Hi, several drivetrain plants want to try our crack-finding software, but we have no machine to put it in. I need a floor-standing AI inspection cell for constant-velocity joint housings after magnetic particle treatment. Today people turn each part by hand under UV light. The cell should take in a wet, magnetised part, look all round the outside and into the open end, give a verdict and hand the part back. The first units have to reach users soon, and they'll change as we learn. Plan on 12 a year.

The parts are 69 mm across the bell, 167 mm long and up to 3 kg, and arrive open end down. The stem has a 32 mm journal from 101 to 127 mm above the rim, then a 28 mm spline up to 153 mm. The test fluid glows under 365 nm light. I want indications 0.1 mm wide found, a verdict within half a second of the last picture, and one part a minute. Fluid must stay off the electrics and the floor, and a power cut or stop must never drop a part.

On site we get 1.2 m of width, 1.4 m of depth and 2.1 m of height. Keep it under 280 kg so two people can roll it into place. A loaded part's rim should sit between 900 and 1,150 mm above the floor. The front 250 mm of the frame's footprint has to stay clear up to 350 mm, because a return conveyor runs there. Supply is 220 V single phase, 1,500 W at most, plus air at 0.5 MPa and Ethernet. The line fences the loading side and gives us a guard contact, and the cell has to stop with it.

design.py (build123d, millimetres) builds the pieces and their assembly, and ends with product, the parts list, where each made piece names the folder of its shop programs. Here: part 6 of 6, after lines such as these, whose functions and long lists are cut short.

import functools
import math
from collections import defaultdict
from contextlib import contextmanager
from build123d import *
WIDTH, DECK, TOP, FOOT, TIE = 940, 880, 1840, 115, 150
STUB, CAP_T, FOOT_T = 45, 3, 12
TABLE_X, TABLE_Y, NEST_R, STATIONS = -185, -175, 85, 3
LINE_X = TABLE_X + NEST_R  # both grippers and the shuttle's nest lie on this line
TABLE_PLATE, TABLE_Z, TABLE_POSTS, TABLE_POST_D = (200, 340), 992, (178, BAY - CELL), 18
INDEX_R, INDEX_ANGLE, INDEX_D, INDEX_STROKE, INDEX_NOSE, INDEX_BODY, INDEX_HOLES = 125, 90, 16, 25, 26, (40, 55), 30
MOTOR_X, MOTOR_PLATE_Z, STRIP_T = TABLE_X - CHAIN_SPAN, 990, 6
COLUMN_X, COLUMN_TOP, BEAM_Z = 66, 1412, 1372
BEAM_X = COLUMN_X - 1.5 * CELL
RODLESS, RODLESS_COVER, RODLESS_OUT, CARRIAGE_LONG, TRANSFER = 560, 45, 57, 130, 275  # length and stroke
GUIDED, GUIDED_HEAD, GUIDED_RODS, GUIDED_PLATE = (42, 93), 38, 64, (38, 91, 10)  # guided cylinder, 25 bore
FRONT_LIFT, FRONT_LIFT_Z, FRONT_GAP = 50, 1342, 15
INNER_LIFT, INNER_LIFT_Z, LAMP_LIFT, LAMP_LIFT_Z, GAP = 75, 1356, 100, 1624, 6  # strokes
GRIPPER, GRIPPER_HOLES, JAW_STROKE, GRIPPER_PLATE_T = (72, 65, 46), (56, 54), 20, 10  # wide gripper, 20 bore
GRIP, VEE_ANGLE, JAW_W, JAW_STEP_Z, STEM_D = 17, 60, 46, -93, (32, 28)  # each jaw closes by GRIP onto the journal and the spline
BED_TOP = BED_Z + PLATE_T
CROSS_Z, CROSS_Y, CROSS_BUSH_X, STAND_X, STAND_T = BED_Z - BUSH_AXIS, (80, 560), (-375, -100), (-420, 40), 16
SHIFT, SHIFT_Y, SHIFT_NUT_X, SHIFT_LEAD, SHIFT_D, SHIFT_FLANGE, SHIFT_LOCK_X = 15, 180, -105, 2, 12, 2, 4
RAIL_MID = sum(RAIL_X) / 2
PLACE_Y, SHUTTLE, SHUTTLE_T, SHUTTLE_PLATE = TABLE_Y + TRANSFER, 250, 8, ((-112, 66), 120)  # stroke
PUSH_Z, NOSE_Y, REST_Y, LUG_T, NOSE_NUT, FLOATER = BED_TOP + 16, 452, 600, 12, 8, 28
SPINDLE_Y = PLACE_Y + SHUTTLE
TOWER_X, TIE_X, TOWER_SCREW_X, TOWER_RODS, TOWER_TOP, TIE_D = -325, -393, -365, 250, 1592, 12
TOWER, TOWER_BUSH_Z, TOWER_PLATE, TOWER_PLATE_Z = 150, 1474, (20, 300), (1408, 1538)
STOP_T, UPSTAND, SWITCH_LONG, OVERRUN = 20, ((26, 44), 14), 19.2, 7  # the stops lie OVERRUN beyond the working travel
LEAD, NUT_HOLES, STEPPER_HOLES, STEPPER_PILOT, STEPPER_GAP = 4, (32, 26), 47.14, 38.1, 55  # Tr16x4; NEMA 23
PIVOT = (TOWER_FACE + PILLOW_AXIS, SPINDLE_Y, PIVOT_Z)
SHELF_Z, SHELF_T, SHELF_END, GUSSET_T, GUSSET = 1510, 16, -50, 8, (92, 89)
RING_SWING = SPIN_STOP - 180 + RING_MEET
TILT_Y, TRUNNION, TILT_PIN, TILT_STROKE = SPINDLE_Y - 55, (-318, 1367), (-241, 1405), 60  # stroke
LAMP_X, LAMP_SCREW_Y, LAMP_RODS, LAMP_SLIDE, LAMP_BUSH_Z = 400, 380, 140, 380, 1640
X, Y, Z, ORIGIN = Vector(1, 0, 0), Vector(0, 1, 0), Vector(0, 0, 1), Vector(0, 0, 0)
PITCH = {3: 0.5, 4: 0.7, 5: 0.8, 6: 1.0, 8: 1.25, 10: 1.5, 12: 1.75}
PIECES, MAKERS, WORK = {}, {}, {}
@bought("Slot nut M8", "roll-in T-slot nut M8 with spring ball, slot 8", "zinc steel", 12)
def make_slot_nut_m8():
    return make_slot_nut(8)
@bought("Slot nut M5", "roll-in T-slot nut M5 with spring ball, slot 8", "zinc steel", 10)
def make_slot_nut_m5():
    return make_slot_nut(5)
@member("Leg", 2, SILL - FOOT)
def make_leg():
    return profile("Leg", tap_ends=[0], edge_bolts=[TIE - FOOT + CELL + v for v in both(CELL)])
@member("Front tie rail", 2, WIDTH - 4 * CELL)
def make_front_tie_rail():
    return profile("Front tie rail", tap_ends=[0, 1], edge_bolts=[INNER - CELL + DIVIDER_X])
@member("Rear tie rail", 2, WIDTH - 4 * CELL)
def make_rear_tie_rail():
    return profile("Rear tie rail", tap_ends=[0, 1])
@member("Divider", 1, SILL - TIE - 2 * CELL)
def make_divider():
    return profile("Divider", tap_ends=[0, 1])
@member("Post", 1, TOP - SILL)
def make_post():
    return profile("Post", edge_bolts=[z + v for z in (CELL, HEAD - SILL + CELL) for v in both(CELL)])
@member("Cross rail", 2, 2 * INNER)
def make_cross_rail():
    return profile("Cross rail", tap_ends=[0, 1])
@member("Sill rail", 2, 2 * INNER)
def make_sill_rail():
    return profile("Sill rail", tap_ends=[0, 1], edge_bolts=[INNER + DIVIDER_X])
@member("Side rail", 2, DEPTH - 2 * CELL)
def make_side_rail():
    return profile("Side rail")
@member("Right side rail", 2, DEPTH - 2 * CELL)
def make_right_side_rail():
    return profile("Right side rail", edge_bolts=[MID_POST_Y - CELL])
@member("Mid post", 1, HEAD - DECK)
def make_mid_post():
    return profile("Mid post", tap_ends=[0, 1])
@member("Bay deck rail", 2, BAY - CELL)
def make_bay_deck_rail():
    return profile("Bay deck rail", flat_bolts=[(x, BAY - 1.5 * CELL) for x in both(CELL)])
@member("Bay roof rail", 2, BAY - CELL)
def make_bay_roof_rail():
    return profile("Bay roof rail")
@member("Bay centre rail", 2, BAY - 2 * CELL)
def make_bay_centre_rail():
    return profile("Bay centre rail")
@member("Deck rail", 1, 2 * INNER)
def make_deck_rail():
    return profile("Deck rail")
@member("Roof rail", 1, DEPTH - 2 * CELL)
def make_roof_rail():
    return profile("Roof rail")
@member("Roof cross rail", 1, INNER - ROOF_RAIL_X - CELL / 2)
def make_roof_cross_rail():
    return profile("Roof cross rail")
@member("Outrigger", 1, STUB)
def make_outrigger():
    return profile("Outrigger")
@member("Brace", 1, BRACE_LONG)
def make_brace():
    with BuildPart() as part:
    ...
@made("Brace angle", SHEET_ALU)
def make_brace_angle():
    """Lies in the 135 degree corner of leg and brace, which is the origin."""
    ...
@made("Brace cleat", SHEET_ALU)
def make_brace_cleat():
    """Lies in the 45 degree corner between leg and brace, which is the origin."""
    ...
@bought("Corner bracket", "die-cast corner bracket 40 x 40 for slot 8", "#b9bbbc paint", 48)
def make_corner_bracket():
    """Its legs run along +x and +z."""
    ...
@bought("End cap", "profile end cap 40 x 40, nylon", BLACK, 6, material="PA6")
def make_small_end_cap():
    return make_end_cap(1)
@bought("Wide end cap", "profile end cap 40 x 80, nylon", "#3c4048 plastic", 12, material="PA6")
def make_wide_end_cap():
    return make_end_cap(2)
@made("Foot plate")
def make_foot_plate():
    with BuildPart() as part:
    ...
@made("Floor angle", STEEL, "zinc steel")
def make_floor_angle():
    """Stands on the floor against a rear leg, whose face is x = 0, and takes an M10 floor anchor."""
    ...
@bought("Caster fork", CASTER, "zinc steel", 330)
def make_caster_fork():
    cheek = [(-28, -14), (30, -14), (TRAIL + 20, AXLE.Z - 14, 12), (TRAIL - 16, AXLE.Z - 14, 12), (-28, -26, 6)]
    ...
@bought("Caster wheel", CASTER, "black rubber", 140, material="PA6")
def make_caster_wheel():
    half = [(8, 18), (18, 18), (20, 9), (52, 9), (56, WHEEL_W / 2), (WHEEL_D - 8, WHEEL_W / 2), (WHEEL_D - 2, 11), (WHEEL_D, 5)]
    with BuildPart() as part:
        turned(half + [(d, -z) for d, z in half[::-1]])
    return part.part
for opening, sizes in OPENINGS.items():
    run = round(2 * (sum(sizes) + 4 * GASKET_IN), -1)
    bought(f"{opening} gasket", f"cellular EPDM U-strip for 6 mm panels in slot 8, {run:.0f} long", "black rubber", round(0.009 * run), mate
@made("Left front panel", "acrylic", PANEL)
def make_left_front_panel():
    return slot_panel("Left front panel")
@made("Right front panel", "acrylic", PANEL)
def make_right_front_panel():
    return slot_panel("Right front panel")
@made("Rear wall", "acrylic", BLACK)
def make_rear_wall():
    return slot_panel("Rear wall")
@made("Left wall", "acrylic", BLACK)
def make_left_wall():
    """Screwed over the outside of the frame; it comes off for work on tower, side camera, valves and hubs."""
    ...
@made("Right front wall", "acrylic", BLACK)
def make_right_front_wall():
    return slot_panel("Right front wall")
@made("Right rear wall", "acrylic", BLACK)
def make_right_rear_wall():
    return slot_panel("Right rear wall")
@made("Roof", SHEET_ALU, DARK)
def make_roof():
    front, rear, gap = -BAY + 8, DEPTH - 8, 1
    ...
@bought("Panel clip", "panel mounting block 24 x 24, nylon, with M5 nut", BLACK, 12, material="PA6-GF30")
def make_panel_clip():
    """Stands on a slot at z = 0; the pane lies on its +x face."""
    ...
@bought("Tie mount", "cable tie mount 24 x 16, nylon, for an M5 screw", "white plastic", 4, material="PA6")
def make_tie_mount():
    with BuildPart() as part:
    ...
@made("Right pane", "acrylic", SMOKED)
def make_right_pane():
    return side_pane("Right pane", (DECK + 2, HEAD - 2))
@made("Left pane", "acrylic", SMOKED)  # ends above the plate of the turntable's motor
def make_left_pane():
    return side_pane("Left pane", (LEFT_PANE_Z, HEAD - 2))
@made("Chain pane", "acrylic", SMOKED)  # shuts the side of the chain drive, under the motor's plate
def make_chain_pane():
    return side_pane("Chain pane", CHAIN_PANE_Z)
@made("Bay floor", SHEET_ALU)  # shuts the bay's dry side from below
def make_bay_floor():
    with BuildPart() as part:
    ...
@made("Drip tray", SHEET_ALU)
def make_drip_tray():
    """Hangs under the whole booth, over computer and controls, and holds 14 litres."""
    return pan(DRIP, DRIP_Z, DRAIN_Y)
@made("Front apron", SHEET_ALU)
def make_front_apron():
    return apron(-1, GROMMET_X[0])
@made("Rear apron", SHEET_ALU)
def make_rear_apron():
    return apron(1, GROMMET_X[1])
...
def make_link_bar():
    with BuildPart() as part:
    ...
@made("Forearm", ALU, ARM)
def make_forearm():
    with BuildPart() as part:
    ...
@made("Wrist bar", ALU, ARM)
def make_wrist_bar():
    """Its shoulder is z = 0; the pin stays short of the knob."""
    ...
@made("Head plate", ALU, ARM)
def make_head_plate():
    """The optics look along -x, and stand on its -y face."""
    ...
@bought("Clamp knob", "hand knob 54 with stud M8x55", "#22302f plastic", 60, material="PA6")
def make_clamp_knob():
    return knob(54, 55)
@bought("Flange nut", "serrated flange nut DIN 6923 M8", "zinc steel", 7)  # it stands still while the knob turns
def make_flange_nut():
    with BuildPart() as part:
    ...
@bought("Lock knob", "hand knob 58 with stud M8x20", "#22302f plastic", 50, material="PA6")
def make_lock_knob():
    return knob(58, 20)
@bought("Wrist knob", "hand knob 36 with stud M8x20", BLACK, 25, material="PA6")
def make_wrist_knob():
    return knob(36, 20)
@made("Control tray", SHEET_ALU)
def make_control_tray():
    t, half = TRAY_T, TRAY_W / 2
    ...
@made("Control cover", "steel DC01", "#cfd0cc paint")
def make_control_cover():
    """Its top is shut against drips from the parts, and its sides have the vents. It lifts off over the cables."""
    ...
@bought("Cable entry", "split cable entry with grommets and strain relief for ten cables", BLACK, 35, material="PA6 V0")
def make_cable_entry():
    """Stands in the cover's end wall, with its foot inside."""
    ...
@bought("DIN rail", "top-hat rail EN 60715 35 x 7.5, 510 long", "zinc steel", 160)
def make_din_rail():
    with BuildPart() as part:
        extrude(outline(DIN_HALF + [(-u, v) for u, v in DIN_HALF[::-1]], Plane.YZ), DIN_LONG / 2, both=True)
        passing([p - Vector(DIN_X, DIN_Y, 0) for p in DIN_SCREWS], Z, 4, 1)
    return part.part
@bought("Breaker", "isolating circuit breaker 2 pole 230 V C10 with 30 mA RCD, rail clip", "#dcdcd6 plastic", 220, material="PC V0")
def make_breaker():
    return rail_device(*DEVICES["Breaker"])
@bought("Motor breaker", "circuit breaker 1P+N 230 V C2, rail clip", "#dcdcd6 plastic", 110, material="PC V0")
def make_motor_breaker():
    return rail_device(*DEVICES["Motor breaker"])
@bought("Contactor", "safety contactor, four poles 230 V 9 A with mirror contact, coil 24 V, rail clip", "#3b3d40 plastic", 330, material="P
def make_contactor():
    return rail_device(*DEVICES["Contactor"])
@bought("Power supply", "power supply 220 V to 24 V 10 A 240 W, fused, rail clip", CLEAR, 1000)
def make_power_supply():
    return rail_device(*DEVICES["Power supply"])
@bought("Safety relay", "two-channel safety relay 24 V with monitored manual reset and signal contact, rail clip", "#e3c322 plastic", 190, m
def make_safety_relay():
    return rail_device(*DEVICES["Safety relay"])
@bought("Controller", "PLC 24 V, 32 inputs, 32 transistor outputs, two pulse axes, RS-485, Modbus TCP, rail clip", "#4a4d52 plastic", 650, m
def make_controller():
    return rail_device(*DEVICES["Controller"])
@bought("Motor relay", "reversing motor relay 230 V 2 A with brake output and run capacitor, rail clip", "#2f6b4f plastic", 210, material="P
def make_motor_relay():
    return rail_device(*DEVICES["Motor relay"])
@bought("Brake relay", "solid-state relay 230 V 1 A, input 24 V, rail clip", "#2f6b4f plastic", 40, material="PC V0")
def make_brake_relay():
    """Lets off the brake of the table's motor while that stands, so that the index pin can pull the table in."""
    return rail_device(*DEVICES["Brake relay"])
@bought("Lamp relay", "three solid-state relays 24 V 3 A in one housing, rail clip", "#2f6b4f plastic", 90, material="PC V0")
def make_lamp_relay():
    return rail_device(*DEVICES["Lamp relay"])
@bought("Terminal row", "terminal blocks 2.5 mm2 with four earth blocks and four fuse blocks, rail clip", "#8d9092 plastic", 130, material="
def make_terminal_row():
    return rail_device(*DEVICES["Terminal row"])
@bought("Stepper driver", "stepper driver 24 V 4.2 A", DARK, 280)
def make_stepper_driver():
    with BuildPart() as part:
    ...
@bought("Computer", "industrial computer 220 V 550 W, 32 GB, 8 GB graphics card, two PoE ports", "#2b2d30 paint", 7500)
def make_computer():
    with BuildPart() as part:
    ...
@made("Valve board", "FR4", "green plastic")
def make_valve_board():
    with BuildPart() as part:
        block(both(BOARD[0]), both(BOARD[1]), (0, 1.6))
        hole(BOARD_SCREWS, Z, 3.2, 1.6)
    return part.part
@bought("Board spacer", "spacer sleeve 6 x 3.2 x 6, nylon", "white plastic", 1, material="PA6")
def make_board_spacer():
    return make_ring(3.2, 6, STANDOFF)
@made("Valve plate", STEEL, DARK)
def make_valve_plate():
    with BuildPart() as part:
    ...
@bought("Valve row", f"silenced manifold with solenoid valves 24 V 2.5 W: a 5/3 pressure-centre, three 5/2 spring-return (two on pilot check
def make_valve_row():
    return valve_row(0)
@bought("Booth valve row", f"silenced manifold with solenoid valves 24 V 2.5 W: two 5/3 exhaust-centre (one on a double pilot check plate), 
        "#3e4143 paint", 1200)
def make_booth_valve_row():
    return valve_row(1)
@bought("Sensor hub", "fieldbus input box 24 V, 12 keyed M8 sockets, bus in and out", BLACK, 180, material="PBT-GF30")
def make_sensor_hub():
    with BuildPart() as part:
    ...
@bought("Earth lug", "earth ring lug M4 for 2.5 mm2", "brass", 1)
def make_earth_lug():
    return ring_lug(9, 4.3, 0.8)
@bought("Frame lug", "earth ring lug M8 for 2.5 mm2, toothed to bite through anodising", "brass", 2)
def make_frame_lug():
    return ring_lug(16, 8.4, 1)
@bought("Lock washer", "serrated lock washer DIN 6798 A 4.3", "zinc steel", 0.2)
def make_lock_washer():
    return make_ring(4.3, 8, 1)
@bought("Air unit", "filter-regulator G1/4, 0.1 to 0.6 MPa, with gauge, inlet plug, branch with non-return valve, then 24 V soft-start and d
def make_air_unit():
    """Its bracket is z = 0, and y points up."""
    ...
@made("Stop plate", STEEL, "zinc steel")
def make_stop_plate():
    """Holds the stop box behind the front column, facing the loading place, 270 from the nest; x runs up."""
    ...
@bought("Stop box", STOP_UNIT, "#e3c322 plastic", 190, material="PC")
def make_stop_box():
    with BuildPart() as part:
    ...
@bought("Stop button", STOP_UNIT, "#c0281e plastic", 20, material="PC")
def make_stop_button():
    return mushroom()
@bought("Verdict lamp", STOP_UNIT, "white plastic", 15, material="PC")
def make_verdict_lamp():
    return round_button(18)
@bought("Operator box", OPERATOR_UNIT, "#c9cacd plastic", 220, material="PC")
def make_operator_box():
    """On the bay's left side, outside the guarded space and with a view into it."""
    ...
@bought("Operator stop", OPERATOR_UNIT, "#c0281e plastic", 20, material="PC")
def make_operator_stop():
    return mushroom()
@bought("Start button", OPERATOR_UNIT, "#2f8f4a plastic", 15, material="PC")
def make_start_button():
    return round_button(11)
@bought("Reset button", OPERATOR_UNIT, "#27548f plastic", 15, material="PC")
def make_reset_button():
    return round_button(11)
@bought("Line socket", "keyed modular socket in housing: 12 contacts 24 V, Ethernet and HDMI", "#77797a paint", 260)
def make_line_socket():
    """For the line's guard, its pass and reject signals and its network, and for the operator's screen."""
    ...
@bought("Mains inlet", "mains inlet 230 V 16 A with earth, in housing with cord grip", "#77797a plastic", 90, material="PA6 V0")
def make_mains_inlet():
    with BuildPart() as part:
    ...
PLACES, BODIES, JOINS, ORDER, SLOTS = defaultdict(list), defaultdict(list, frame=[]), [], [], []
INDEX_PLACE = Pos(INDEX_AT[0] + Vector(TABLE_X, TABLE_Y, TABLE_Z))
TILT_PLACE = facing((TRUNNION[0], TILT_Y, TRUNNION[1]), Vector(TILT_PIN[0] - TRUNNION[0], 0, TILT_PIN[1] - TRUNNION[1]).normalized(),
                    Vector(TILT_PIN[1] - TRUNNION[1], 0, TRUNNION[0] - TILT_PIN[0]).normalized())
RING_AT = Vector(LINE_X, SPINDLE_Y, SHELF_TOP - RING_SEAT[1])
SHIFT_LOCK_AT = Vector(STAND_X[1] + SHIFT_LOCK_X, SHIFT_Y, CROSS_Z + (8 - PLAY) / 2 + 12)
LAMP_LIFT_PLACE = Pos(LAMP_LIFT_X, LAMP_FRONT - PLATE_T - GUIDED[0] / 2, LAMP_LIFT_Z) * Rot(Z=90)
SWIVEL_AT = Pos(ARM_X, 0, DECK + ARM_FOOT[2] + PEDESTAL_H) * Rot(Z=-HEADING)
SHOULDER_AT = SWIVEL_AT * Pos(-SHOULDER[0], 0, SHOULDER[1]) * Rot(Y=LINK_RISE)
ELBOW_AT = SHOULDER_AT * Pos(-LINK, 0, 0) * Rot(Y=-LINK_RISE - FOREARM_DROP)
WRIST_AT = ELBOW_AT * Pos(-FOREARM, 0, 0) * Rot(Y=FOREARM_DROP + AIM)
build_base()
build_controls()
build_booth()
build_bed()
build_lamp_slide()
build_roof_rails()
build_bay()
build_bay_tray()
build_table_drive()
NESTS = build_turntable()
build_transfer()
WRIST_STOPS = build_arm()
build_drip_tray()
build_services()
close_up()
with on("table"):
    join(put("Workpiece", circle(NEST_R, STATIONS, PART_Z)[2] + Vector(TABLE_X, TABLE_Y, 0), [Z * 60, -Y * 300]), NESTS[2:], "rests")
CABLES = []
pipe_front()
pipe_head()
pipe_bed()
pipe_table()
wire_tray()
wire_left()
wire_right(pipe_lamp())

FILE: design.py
def copies(name):
    return [place * MAKERS[name]() for place in PLACES[name]]


def listed(name):
    threads = MAKERS[name]().threads if "grams" in PIECES[name] else []
    return {**PIECES[name], **({"threads": threads} if threads else {})}


def joint(name, kind, parent, child, at, axis, travel=None, **more):
    return {"name": name, "type": kind, "on": parent, "moves": child, "at": list(Vector(at)), "axis": list(axis), **({"range": travel} if travel else {}), **more}


def drive(name, fixed, moving, rated, peak, speed, brake=False):
    return {"joint": name, "by": [fixed, moving], "rated": rated, "peak": peak, "speed": speed, "brake": brake}


def air(bore, rod=0):
    """Force of a cylinder at the regulator's 0.5 MPa, and at its highest setting of 0.6."""
    return [round(math.pi / 4 * (bore ** 2 - rod ** 2) * mpa) for mpa in (0.5, 0.6)]


FRONT_TOP = Vector(LINE_X, TABLE_Y, FRONT_LIFT_Z - FRONT_GAP - GUIDED_PLATE[2] - GRIPPER_PLATE_T)
INNER_TOP = Vector(LINE_X, SPINDLE_Y, INNER_LIFT_Z - GAP - GUIDED_PLATE[2] - GRIPPER_PLATE_T)
ARM_AXIS = SWIVEL_AT.y_axis.direction
WRIST_RANGE = [-153, 161]
FINGER_FORCE = (74, 89)  # at 0.5 and 0.6 MPa
TOWER_FORCE, LAMP_FORCE = (275, 500), (135, 500)  # a 4 mm lead at 35 %; the stepper gives 0.5 N m at 750 rpm, 0.25 at 1500, and 0.9 from rest

if __name__ == "__main__":
    assembly = Compound(children=[
        *copies("Front tie rail"),  # Front tie rail
        *copies("Divider"),  # Divider
        *copies("Cap screw M8x90"),  # Cap screw M8x90
        *copies("Left front panel"),  # Left front panel
        *copies("Left front panel gasket"),  # Left front panel gasket
        *copies("Right front panel"),  # Right front panel
        *copies("Right front panel gasket"),  # Right front panel gasket
        *copies("Leg"),  # Leg
        *copies("Corner bracket"),  # Corner bracket
        *copies("Slot nut M8"),  # Slot nut M8
        *copies("Cap screw M8x16"),  # Cap screw M8x16
        *copies("Side rail"),  # Side rail
        *copies("Rear tie rail"),  # Rear tie rail
        *copies("Foot plate"),  # Foot plate
        *copies("Cap screw M8x25"),  # Cap screw M8x25
        *copies("Caster fork"),  # Caster fork
        *copies("Caster wheel"),  # Caster wheel
        *copies("Control tray"),  # Control tray
        *copies("DIN rail"),  # DIN rail
        *copies("Button screw M4x6"),  # Button screw M4x6
        *copies("Breaker"),  # Breaker
        *copies("Motor breaker"),  # Motor breaker
        *copies("Contactor"),  # Contactor
        *copies("Power supply"),  # Power supply
        *copies("Brake relay"),  # Brake relay
        *copies("Motor relay"),  # Motor relay
        *copies("Safety relay"),  # Safety relay
        *copies("Controller"),  # Controller
        *copies("Lamp relay"),  # Lamp relay
        *copies("Terminal row"),  # Terminal row
        *copies("Stepper driver"),  # Stepper driver
        *copies("Computer"),  # Computer
        *copies("Button screw M4x8"),  # Button screw M4x8
        *copies("Lock washer"),  # Lock washer
        *copies("Earth lug"),  # Earth lug
        *copies("Cable entry"),  # Cable entry
        *copies("Board spacer"),  # Board spacer
        *copies("Valve board"),  # Valve board
        *copies("Button screw M3x12"),  # Button screw M3x12
        *copies("Control cover"),  # Control cover
        *copies("Nut M4"),  # Nut M4
        *copies("Slot nut M5"),  # Slot nut M5
        *copies("Button screw M5x16"),  # Button screw M5x16
        *copies("Frame lug"),  # Frame lug
        *copies("Cap screw M8x10"),  # Cap screw M8x10
        *copies("Sill rail"),  # Sill rail
        *copies("Post"),  # Post
        *copies("Cap screw M8x50"),  # Cap screw M8x50
        *copies("Cross rail"),  # Cross rail
        *copies("Rear wall"),  # Rear wall
        *copies("Rear wall gasket"),  # Rear wall gasket
        *copies("Sign"),  # Sign
        *copies("Right side rail"),  # Right side rail
        *copies("Mid post"),  # Mid post
        *copies("Right front wall"),  # Right front wall
        *copies("Right front wall gasket"),  # Right front wall gasket
        *copies("Right rear wall"),  # Right rear wall
        *copies("Right rear wall gasket"),  # Right rear wall gasket
        *copies("Deck rail"),  # Deck rail
        *copies("Bed"),  # Bed
        *copies("Short bush block"),  # Short bush block
        *copies("Shift nut"),  # Shift nut
        *copies("Shift screw"),  # Shift screw
        *copies("Cap screw M5x16"),  # Cap screw M5x16
        *copies("Shuttle rail"),  # Shuttle rail
        *copies("Shuttle block"),  # Shuttle block
        *copies("Cap screw M4x12"),  # Cap screw M4x12
        *copies("Barrel rest"),  # Barrel rest
        *copies("Nose bracket"),  # Nose bracket
        *copies("Shuttle cylinder"),  # Shuttle cylinder
        *copies("Shuttle rod"),  # Shuttle rod
        *copies("Nose nut"),  # Nose nut
        *copies("Floating joint"),  # Floating joint
        *copies("Shuttle lug"),  # Shuttle lug
        *copies("Reed switch"),  # Reed switch
        *copies("Throttle"),  # Throttle
        *copies("Throttle elbow"),  # Throttle elbow
        *copies("Cap screw M5x20"),  # Cap screw M5x20
        *copies("Shuttle plate"),  # Shuttle plate
        *copies("Sunk screw M5x16"),  # Sunk screw M5x16
        *copies("Shuttle nest"),  # Shuttle nest
        *copies("Nest cheek"),  # Nest cheek
        *copies("Cap screw M5x35"),  # Cap screw M5x35
        *copies("Fixed bearing"),  # Fixed bearing
        *copies("Fixed bearing ring"),  # Fixed bearing ring
        *copies("Cap screw M4x20"),  # Cap screw M4x20
        *copies("Tower screw"),  # Tower screw
        *copies("Tower nut"),  # Tower nut
        *copies("Screw locknut"),  # Screw locknut
        *copies("Slide coupling"),  # Slide coupling
        *copies("Stepper mount"),  # Stepper mount
        *copies("Stepper"),  # Stepper
        *copies("Stepper shaft"),  # Stepper shaft
        *copies("Cap screw M5x70"),  # Cap screw M5x70
        *copies("Tower rod"),  # Tower rod
        *copies("Tie rod"),  # Tie rod
        *copies("Cap screw M6x25"),  # Cap screw M6x25
        *copies("Stop block"),  # Stop block
        *copies("Set screw M8x10"),  # Set screw M8x10
        *copies("Dark stop block"),  # Dark stop block
        *copies("Proximity switch"),  # Proximity switch
        *copies("Tower carriage"),  # Tower carriage
        *copies("Long bush block"),  # Long bush block
        *copies("Cap screw M5x25"),  # Cap screw M5x25
        *copies("Tilt cylinder"),  # Tilt cylinder
        *copies("Tilt rod"),  # Tilt rod
        *copies("Hanger"),  # Hanger
        *copies("Trunnion bush"),  # Trunnion bush
        *copies("Nut arm"),  # Nut arm
        *copies("Cap screw M5x65"),  # Cap screw M5x65
        *copies("Tower top"),  # Tower top
        *copies("Cable post"),  # Cable post
        *copies("Back plate"),  # Back plate
        *copies("Tilt lever"),  # Tilt lever
        *copies("Shelf"),  # Shelf
        *copies("Cap screw M6x30"),  # Cap screw M6x30
        *copies("Gusset"),  # Gusset
        *copies("Cap screw M4x25"),  # Cap screw M4x25
        *copies("Shaft support"),  # Shaft support
        *copies("Cap screw M6x20"),  # Cap screw M6x20
        *copies("Outer ring 6002"),  # Outer ring 6002
        *copies("Inner ring 6002"),  # Inner ring 6002
        *copies("Spin housing"),  # Spin housing
        *copies("Spin ring"),  # Spin ring
        *copies("Spin spacer"),  # Spin spacer
        *copies("Cap screw M4x16"),  # Cap screw M4x16
        *copies("Inner lift"),  # Inner lift
        *copies("Inner lift slide"),  # Inner lift slide
        *copies("Gripper plate"),  # Gripper plate
        *copies("Dowel 4x20"),  # Dowel 4x20
        *copies("Cap screw M5x12"),  # Cap screw M5x12
        *copies("Gripper body"),  # Gripper body
        *copies("Gripper slide"),  # Gripper slide
        *copies("Finger"),  # Finger
        *copies("Jaw"),  # Jaw
        *copies("Jaw pad"),  # Jaw pad
        *copies("Spline pad"),  # Spline pad
        *copies("Spin spindle"),  # Spin spindle
        *copies("Spin washer"),  # Spin washer
        *copies("Home flag"),  # Home flag
        *copies("Spin locknut"),  # Spin locknut
        *copies("Spin coupling"),  # Spin coupling
        *copies("Stop ring"),  # Stop ring
        *copies("Stop buffer"),  # Stop buffer
        *copies("Keeper washer"),  # Keeper washer
        *copies("Buffer pin"),  # Buffer pin
        *copies("Switch spacer"),  # Switch spacer
        *copies("Home switch"),  # Home switch
        *copies("Cap screw M3x35"),  # Cap screw M3x35
        *copies("Pivot shaft"),  # Pivot shaft
        *copies("Pillow block"),  # Pillow block
        *copies("Pillow ring"),  # Pillow ring
        *copies("Set screw M5x5"),  # Set screw M5x5
        *copies("Tilt pin"),  # Tilt pin
        *copies("Optics stand"),  # Optics stand
        *copies("Camera"),  # Camera
        *copies("Cap screw M3x16"),  # Cap screw M3x16
        *copies("Side lens"),  # Side lens
        *copies("Spot lamp"),  # Spot lamp
        *copies("Cross rod"),  # Cross rod
        *copies("Stop collar"),  # Stop collar
        *copies("Set screw M6x8"),  # Set screw M6x8
        *copies("Rod stand"),  # Rod stand
        *copies("Screw stand"),  # Screw stand
        *copies("Shift bush"),  # Shift bush
        *copies("Set screw M5x12"),  # Set screw M5x12
        *copies("Shift knob"),  # Shift knob
        *copies("Set screw M4x5"),  # Set screw M4x5
        *copies("Sub-base"),  # Sub-base
        *copies("Sunk screw M6x20"),  # Sunk screw M6x20
        *copies("Cap screw M8x20"),  # Cap screw M8x20
        *copies("Spin post"),  # Spin post
        *copies("Spin motor plate"),  # Spin motor plate
        *copies("Spin motor"),  # Spin motor
        *copies("Spin motor shaft"),  # Spin motor shaft
        *copies("Spin encoder"),  # Spin encoder
        *copies("Cap screw M3x8"),  # Cap screw M3x8
        *copies("Lamp foot"),  # Lamp foot
        *copies("Lamp screw"),  # Lamp screw
        *copies("Lamp nut"),  # Lamp nut
        *copies("Lamp rod"),  # Lamp rod
        *copies("Lamp carriage"),  # Lamp carriage
        *copies("Lamp bracket"),  # Lamp bracket
        *copies("Lamp lift"),  # Lamp lift
        *copies("Lamp lift slide"),  # Lamp lift slide
        *copies("Lamp holder"),  # Lamp holder
        *copies("Flood lamp"),  # Flood lamp
        *copies("Cap screw M5x45"),  # Cap screw M5x45
        *copies("Lamp top"),  # Lamp top
        *copies("Outer ring 6000"),  # Outer ring 6000
        *copies("Inner ring 6000"),  # Inner ring 6000
        *copies("Roof rail"),  # Roof rail
        *copies("Roof cross rail"),  # Roof cross rail
        *copies("Bay deck rail"),  # Bay deck rail
        *copies("Bay roof rail"),  # Bay roof rail
        *copies("Bay centre rail"),  # Bay centre rail
        *copies("Brace"),  # Brace
        *copies("Brace cleat"),  # Brace cleat
        *copies("Cap screw M8x30"),  # Cap screw M8x30
        *copies("Brace angle"),  # Brace angle
        *copies("Outrigger"),  # Outrigger
        *copies("End cap"),  # End cap
        *copies("Panel clip"),  # Panel clip
        *copies("Bay tray"),  # Bay tray
        *copies("Bay tray end"),  # Bay tray end
        *copies("Drain"),  # Drain
        *copies("Drain cock"),  # Drain cock
        *copies("Button screw M5x10"),  # Button screw M5x10
        *copies("Motor plate"),  # Motor plate
        *copies("Table motor"),  # Table motor
        *copies("Fan cowl"),  # Fan cowl
        *copies("Table motor shaft"),  # Table motor shaft
        *copies("Pinion housing"),  # Pinion housing
        *copies("Outer ring 6205"),  # Outer ring 6205
        *copies("Inner ring 6205"),  # Inner ring 6205
        *copies("Pinion shaft"),  # Pinion shaft
        *copies("Pinion spacer"),  # Pinion spacer
        *copies("Pinion key"),  # Pinion key
        *copies("Small sprocket"),  # Small sprocket
        *copies("Set screw M6x10"),  # Set screw M6x10
        *copies("Cap screw M6x35"),  # Cap screw M6x35
        *copies("Nut M6"),  # Nut M6
        *copies("Guard post"),  # Guard post
        *copies("Nip guard"),  # Nip guard
        *copies("Cap screw M5x55"),  # Cap screw M5x55
        *copies("Motor post"),  # Motor post
        *copies("Outer strip"),  # Outer strip
        *copies("Inner strip"),  # Inner strip
        *copies("Rail cap"),  # Rail cap
        *copies("Table plate"),  # Table plate
        *copies("Table housing"),  # Table housing
        *copies("Table ring"),  # Table ring
        *copies("Table spacer"),  # Table spacer
        *copies("Table spindle"),  # Table spindle
        *copies("Key"),  # Key
        *copies("Large sprocket"),  # Large sprocket
        *copies("Table washer"),  # Table washer
        *copies("Table locknut"),  # Table locknut
        *copies("Index cylinder"),  # Index cylinder
        *copies("Index pin"),  # Index pin
        *copies("Table post"),  # Table post
        *copies("Post foot"),  # Post foot
        *copies("Disc"),  # Disc
        *copies("Index bush"),  # Index bush
        *copies("Cap screw M6x10"),  # Cap screw M6x10
        *copies("Nest"),  # Nest
        *copies("Cap screw M6x16"),  # Cap screw M6x16
        *copies("Chain"),  # Chain
        *copies("Column"),  # Column
        *copies("Wide end cap"),  # Wide end cap
        *copies("Beam"),  # Beam
        *copies("Cap screw M8x35"),  # Cap screw M8x35
        *copies("Rodless cylinder"),  # Rodless cylinder
        *copies("Rodless carriage"),  # Rodless carriage
        *copies("Lift plate"),  # Lift plate
        *copies("Front lift"),  # Front lift
        *copies("Front lift slide"),  # Front lift slide
        *copies("Arm foot"),  # Arm foot
        *copies("Pedestal"),  # Pedestal
        *copies("Swivel"),  # Swivel
        *copies("Swivel bush"),  # Swivel bush
        *copies("Link bar"),  # Link bar
        *copies("Forearm"),  # Forearm
        *copies("Wrist bush"),  # Wrist bush
        *copies("Cap screw M4x8"),  # Cap screw M4x8
        *copies("Clamp knob"),  # Clamp knob
        *copies("Flange nut"),  # Flange nut
        *copies("Wrist bar"),  # Wrist bar
        *copies("Wrist knob"),  # Wrist knob
        *copies("Head plate"),  # Head plate
        *copies("Cap screw M3x12"),  # Cap screw M3x12
        *copies("Lens"),  # Lens
        *copies("Lamp visor"),  # Lamp visor
        *copies("Button screw M3x8"),  # Button screw M3x8
        *copies("Lock knob"),  # Lock knob
        *copies("Drip tray"),  # Drip tray
        *copies("Front apron"),  # Front apron
        *copies("Rear apron"),  # Rear apron
        *copies("Grommet"),  # Grommet
        *copies("Valve plate"),  # Valve plate
        *copies("Valve row"),  # Valve row
        *copies("Booth valve row"),  # Booth valve row
        *copies("Sensor hub"),  # Sensor hub
        *copies("Air unit"),  # Air unit
        *copies("Button screw M5x12"),  # Button screw M5x12
        *copies("Line socket"),  # Line socket
        *copies("Mains inlet"),  # Mains inlet
        *copies("Stop plate"),  # Stop plate
        *copies("Stop box"),  # Stop box
        *copies("Stop button"),  # Stop button
        *copies("Verdict lamp"),  # Verdict lamp
        *copies("Button screw M5x8"),  # Button screw M5x8
        *copies("Operator box"),  # Operator box
        *copies("Operator stop"),  # Operator stop
        *copies("Start button"),  # Start button
        *copies("Reset button"),  # Reset button
        *copies("Tie mount"),  # Tie mount
        *copies("Roof"),  # Roof
        *copies("Nameplate"),  # Nameplate
        *copies("Bay floor"),  # Bay floor
        *copies("Chain pane"),  # Chain pane
        *copies("Left pane"),  # Left pane
        *copies("Right pane"),  # Right pane
        *copies("Left wall"),  # Left wall
        *copies("Floor angle"),  # Floor angle
        *copies("Workpiece"),  # Workpiece
    ])

    product = {
        "name": "AI crack inspection cell",
        "yearly": 12,  # sold with the front of its bay open: the line that takes it guards that side
        "pieces": {name: listed(name) for name in PLACES},
        "bodies": BODIES,
        "joins": JOINS,  # locknuts, set screws, and screws in what turns or travels, are set with removable thread locker
        "joints": [
            joint("turntable", "hinge", "frame", "table", (TABLE_X, TABLE_Y, TABLE_Z), Z),
            joint("table motor", "hinge", "frame", "table motor shaft", (MOTOR_X, TABLE_Y, MOTOR_Z), Z),
            joint("index pin", "slide", "frame", "index pin", INDEX_PLACE.position, Z, [0, INDEX_STROKE]),
            joint("transfer", "slide", "frame", "transfer carriage", (BEAM_X - 48, TABLE_Y, BEAM_Z), Y, [0, TRANSFER]),
            joint("front lift", "slide", "transfer carriage", "front slide", (LINE_X, TABLE_Y, FRONT_LIFT_Z), Z, [-FRONT_LIFT, 0]),
            joint("front jaws", "slide", "front slide", "front right jaw", FRONT_TOP - Z * 30, -X, [0, JAW_STROKE]),
            joint("front second jaw", "slide", "front slide", "front left jaw", FRONT_TOP - Z * 30, X, [0, JAW_STROKE]),
            joint("bed shift", "slide", "frame", "bed", (SHIFT_NUT_X, SHIFT_Y, CROSS_Z), X, [-SHIFT, SHIFT], after={"shift lock": 360}),
            joint("shift lock", "screw", "frame", "shift lock", SHIFT_LOCK_AT, Z, [0, 360], pitch=PITCH[5]),
            joint("shift knob", "hinge", "frame", "shift screw", (STAND_X[1], SHIFT_Y, CROSS_Z), X),
            joint("shuttle", "slide", "bed", "shuttle", (RAIL_MID, PLACE_Y, PUSH_Z), Y, [0, SHUTTLE]),
            joint("tower lift", "slide", "bed", "tower carriage", (TOWER_X, SPINDLE_Y, TOWER_BUSH_Z), Z, [-TOWER - OVERRUN, OVERRUN]),
            joint("tower motor", "hinge", "bed", "tower screw", (TOWER_SCREW_X, SPINDLE_Y, BED_TOP), Z),
            joint("tilt", "hinge", "tower carriage", "head", PIVOT, -Y, [0, 45.1]),
            joint("tilt trunnion", "hinge", "tower carriage", "tilt barrel", TILT_PLACE.position, -Y),
            joint("tilt stroke", "slide", "tilt barrel", "tilt rod", TILT_PLACE.position, TILT_PLACE.z_axis.direction, [0, TILT_STROKE]),
            joint("spin", "hinge", "head", "spindle", (LINE_X, SPINDLE_Y, SHELF_Z), Z, [-180, 180]),
            joint("stop ring", "hinge", "head", "stop ring", RING_AT, Z, [-RING_SWING, RING_SWING]),
            joint("inner lift", "slide", "spindle", "inner slide", (LINE_X, SPINDLE_Y, INNER_LIFT_Z), Z, [-INNER_LIFT, 0]),
            joint("inner jaws", "slide", "inner slide", "inner right jaw", INNER_TOP - Z * 30, -X, [0, JAW_STROKE]),
            joint("inner second jaw", "slide", "inner slide", "inner left jaw", INNER_TOP - Z * 30, X, [0, JAW_STROKE]),
            joint("lamp slide", "slide", "frame", "lamp carriage", (LAMP_X, LAMP_SCREW_Y, LAMP_BUSH_Z), Z, [-LAMP_SLIDE - OVERRUN, OVERRUN]),
            joint("lamp motor", "hinge", "frame", "lamp screw", (LAMP_X, LAMP_SCREW_Y, DECK), Z),
            joint("lamp lift", "slide", "lamp carriage", "lamp slide", LAMP_LIFT_PLACE.position, Z, [-LAMP_LIFT, 0]),
            joint("arm swivel", "hinge", "frame", "arm swivel", SWIVEL_AT.position, Z, [-19, 41], holds_by=["Swivel-1", "Pedestal-1"]),
            joint("arm shoulder", "hinge", "arm swivel", "arm link", SHOULDER_AT.position, ARM_AXIS, [-75, 47], holds_by=["Link bar-1", "Swivel-1"]),
            joint("arm elbow", "hinge", "arm link", "forearm", ELBOW_AT.position, ARM_AXIS, [-61, 247], holds_by=["Link bar-1", "Forearm-1"]),
            joint("arm wrist", "hinge", "forearm", "arm head", WRIST_AT.position, ARM_AXIS, WRIST_RANGE, holds_by=["Wrist bar-1", "Forearm-1"]),
        ],
        "stops": [{"joint": "arm wrist", "at": at, "between": WRIST_STOPS} for at in WRIST_RANGE]
        + [{"joint": "stop ring", "at": -RING_SWING, "between": ["Stop ring-1", "Stop buffer-1"]}, {"joint": "stop ring", "at": RING_SWING, "between": ["Stop ring-1", "Stop buffer-2"]}]
        + [{"joint": "bed shift", "at": -SHIFT, "between": ["Short bush block-1", "Rod stand-1"]}, {"joint": "bed shift", "at": SHIFT, "between": ["Short bush block-4", "Stop collar-1"]}],
        "followers": [{"joint": "stop ring", "between": ["Stop ring-1", "Home flag-1"], "pushed": True}],
        "loops": [{"between": ["tilt rod", "head"], "at": [TILT_PIN[0], TILT_Y, TILT_PIN[1]], "axis": [0, 1, 0]}],
        "couples": [  # the grippers' pinions and the lead screws' flanks are not drawn
            {"follows": "table motor", "drive": "turntable", "between": ["Small sprocket-1", "Large sprocket-1"], "belt": "Chain-1"},
            {"follows": "front second jaw", "drive": "front jaws", "ratio": 1, "between": ["Gripper slide-4", "Gripper slide-3"], "unit": True},
            {"follows": "inner second jaw", "drive": "inner jaws", "ratio": 1, "between": ["Gripper slide-2", "Gripper slide-1"], "unit": True},
            {"follows": "shift knob", "drive": "bed shift", "ratio": -360 / SHIFT_LEAD, "between": ["Shift screw-1", "Shift nut-1"], "unit": True},
            {"follows": "tower motor", "drive": "tower lift", "ratio": -360 / LEAD, "between": ["Tower screw-1", "Tower nut-1"], "unit": True},
            {"follows": "lamp motor", "drive": "lamp slide", "ratio": -360 / LEAD, "between": ["Lamp screw-1", "Lamp nut-1"], "unit": True},
        ],
        "drives": [
            drive("turntable", "Table motor-1", "Table motor shaft-1", 45, 45, 43, True),
            drive("index pin", "Index cylinder-1", "Index pin-1", *air(20), 100),
            drive("transfer", "Rodless cylinder-1", "Rodless carriage-1", *air(25), 200),
            drive("front lift", "Front lift-1", "Front lift slide-1", *air(25, 12), 150, True),
            drive("front jaws", "Gripper body-2", "Gripper slide-3", *FINGER_FORCE, 70, True),
            drive("shuttle", "Shuttle cylinder-1", "Shuttle rod-1", *air(20, 8), 200),
            drive("tower lift", "Stepper-1", "Stepper shaft-1", *TOWER_FORCE, 50),
            drive("tilt stroke", "Tilt cylinder-1", "Tilt rod-1", *air(32), 60, True),
            drive("spin", "Spin motor-1", "Spin motor shaft-1", 8, 8, 102, True),
            drive("inner lift", "Inner lift-1", "Inner lift slide-1", *air(25, 12), 100, True),
            drive("inner jaws", "Gripper body-1", "Gripper slide-1", *FINGER_FORCE, 70, True),
            drive("lamp slide", "Stepper-2", "Stepper shaft-2", *LAMP_FORCE, 100),
            drive("lamp lift", "Lamp lift-1", "Lamp lift slide-1", *air(25, 12), 100, True),
        ],
        "carries": [{"on": ["Nest-1"], "newtons": 30}, {"on": ["Shuttle nest-1"], "newtons": 30}],
        "tools": [{"on": "Gripper body-2", "at": list(FRONT_TOP - Z * 100), "payload_kg": 3}, {"on": "Gripper body-1", "at": list(INNER_TOP - Z * 100), "payload_kg": 3}],
        # Supply rails
        #   220 V 60 Hz 10 A: mains inlet, whose plug is the isolator; breaker with RCD; to the computer (550 W), the 24 V supply and the motor breaker
        #   earth: from the inlet to the terminal row; a lead and stud each for tray, cover and frame; a core in the cables of the computer and both gearmotors
        #   220 V 2 A, switched: motor breaker C2 and contactor to the two motor relays and the brake relay; each motor has its thermal protector
        #   24 V 10 A: supply to the terminal row's fuses: 2 A for PLC, safety relay, hubs, encoder and buttons, and the three switched ones below
        #   24 V, switched by the safety relay and the contactor's other poles: 6 A for both stepper drivers, 3 A for the UV lamps, 2 A for the valve board and, through it, the dump valve
        #   air 0.5 MPa: inlet plug, filter-regulator, soft-start and dump valve to both valve rows, in 8 mm tube; the pressure switch reports to the PLC in the dump valve's cable
        #   air 0.5 MPa, never dumped: from the branch ahead of the dump valve, through its non-return valve, to the two jaws' supply plates, in 6 mm tube
        # Loads and inputs
        #   table motor and brake 0.7 A, spin motor and brake 0.4 A: a motor relay each, 7 mm cables up the left brace and the right post
        #     the table's brake has its own core, which the brake relay feeds too: a PLC output lets it off with the motor at rest
        #   tower and lamp steppers 2.8 A: a 4.2 A driver each, stepped by the PLC, 6 mm cables
        #   nine valves, 14 coils of 0.1 A: PLC outputs through the valve board, two 6 mm cables; two 6 mm tubes from each valve to its cylinder
        #     jaws: bistable and always under air, so that they keep their 59 N through a stop or a power cut; if the shop's air fails, the check plate traps the closing side
        #     transfer: 5/3 pressure-centre, on equal piston faces; shuttle: 5/3 exhaust-centre, so that it has no force until a coil is on, and its throttles meter the first stroke in
        #     tilt: 5/3 exhaust-centre on a double check plate, so that the head stays at its angle through a stop and a reset
        #     lifts: spring return to the top, with a check plate on the loaded side; index pin: spring return; each check plate is let off by its bleed button before service
        #   18 reed switches, four limit switches, home switch and table switch: a 3 mm lead and a socket each on the two hubs, one 9 mm bus cable to the PLC
        #     the shut switch of each gripper is set at the stem's diameter, so it also tells that a part is there
        #   spin encoder: 5 mm cable to the PLC's RS-485; it triggers the cameras by angle
        #     the spindle runs on for 13 degrees, give or take 2, so the PLC switches off that much early; past 190 it drops the contactor, and the spindle stands by 205, 10 short of the buffers
        #   two spots 0.4 A and the flood 1 A: PLC outputs through the lamp relay, 4 mm cables; two cameras: PoE from the computer, 5 mm cables; PLC to computer: Modbus TCP
        #   two stop buttons and the line's guard (by the line socket), in series: two channels to the safety relay, which drops contactor, drivers, lamps and air
        #     the relay comes back only by the reset button, air and cycle only by the start button; its signal contact tells the PLC, which clears the dump valve's output at every stop
        #   verdict lamp: two PLC outputs in the stop box's cable; the line socket also takes pass and reject, the network and the operator's screen
        # Interlocks
        #   the table turns only with the index pin down, and table and shuttle move only with the jaws over them open; the front lift goes down over the table only with the pin up
        #   indexing: the flag's edge stops the motor within 1 degree of the station; the brake is let off, the pin goes up, and on "pin up" the brake falls in again
        #   the head tilts, either way, only with the tower homed and within 20 of its top and the inner lift up: the part's rim then clears the shuttle's cheeks by 40
        #   the tower goes lower only while the tilt's switch says "tilted", and the inner lift goes down only with the tower at its top
        #   a reset moves nothing, as the dump valve stays shut until start; then the tower homes upward first, and only then does the head come upright
        "cables": CABLES,
        "order": ORDER,
        "show": [
            {"move": {"index pin": INDEX_STROKE}, "seconds": 0.2},
            {"move": {"front lift": -FRONT_LIFT}, "seconds": 0.3},
            {"move": {"front jaws": GRIP}, "seconds": 0.2},
            {"move": {"front lift": 0}, "seconds": 0.3},
            {"move": {"transfer": TRANSFER, "index pin": 0}, "seconds": 0.7},
            {"move": {"front lift": -FRONT_LIFT, "turntable": 45}, "seconds": 0.3, "steady": True},
            {"move": {"front jaws": 0, "turntable": 75}, "seconds": 0.2, "steady": True},
            {"move": {"front lift": 0, "turntable": 120}, "seconds": 0.3, "steady": True},
            {"move": {"shuttle": SHUTTLE, "transfer": 0, "index pin": INDEX_STROKE}, "seconds": 0.8},
            {"move": {"inner lift": -INNER_LIFT, "front lift": -FRONT_LIFT}, "seconds": 0.5},
            {"move": {"inner jaws": GRIP, "front jaws": GRIP}, "seconds": 0.3},
            {"move": {"inner lift": 0, "lamp slide": -220}, "seconds": 0.6},
            {"move": {"tilt stroke": TILT_STROKE, "lamp lift": -LAMP_LIFT}, "seconds": 0.5},
            {"move": {"tower lift": -65, "spin": -180}, "seconds": 0.7},
            {"light": True, "move": {"spin": 180}, "seconds": 1.4},
        ],
        "spec": {"grams": 220000, "size": [None, None, TOP + CAP_T], "volts": 220, "watts": 1500,
                 "flows": [{"of": "water", "bar": 0.01, "in": list((at * Pos(0, 0, -5)).position), "out": list((at * Pos(0, 0, -44)).position), "bore": 8} for at in PLACES["Drain cock"]]},
    }
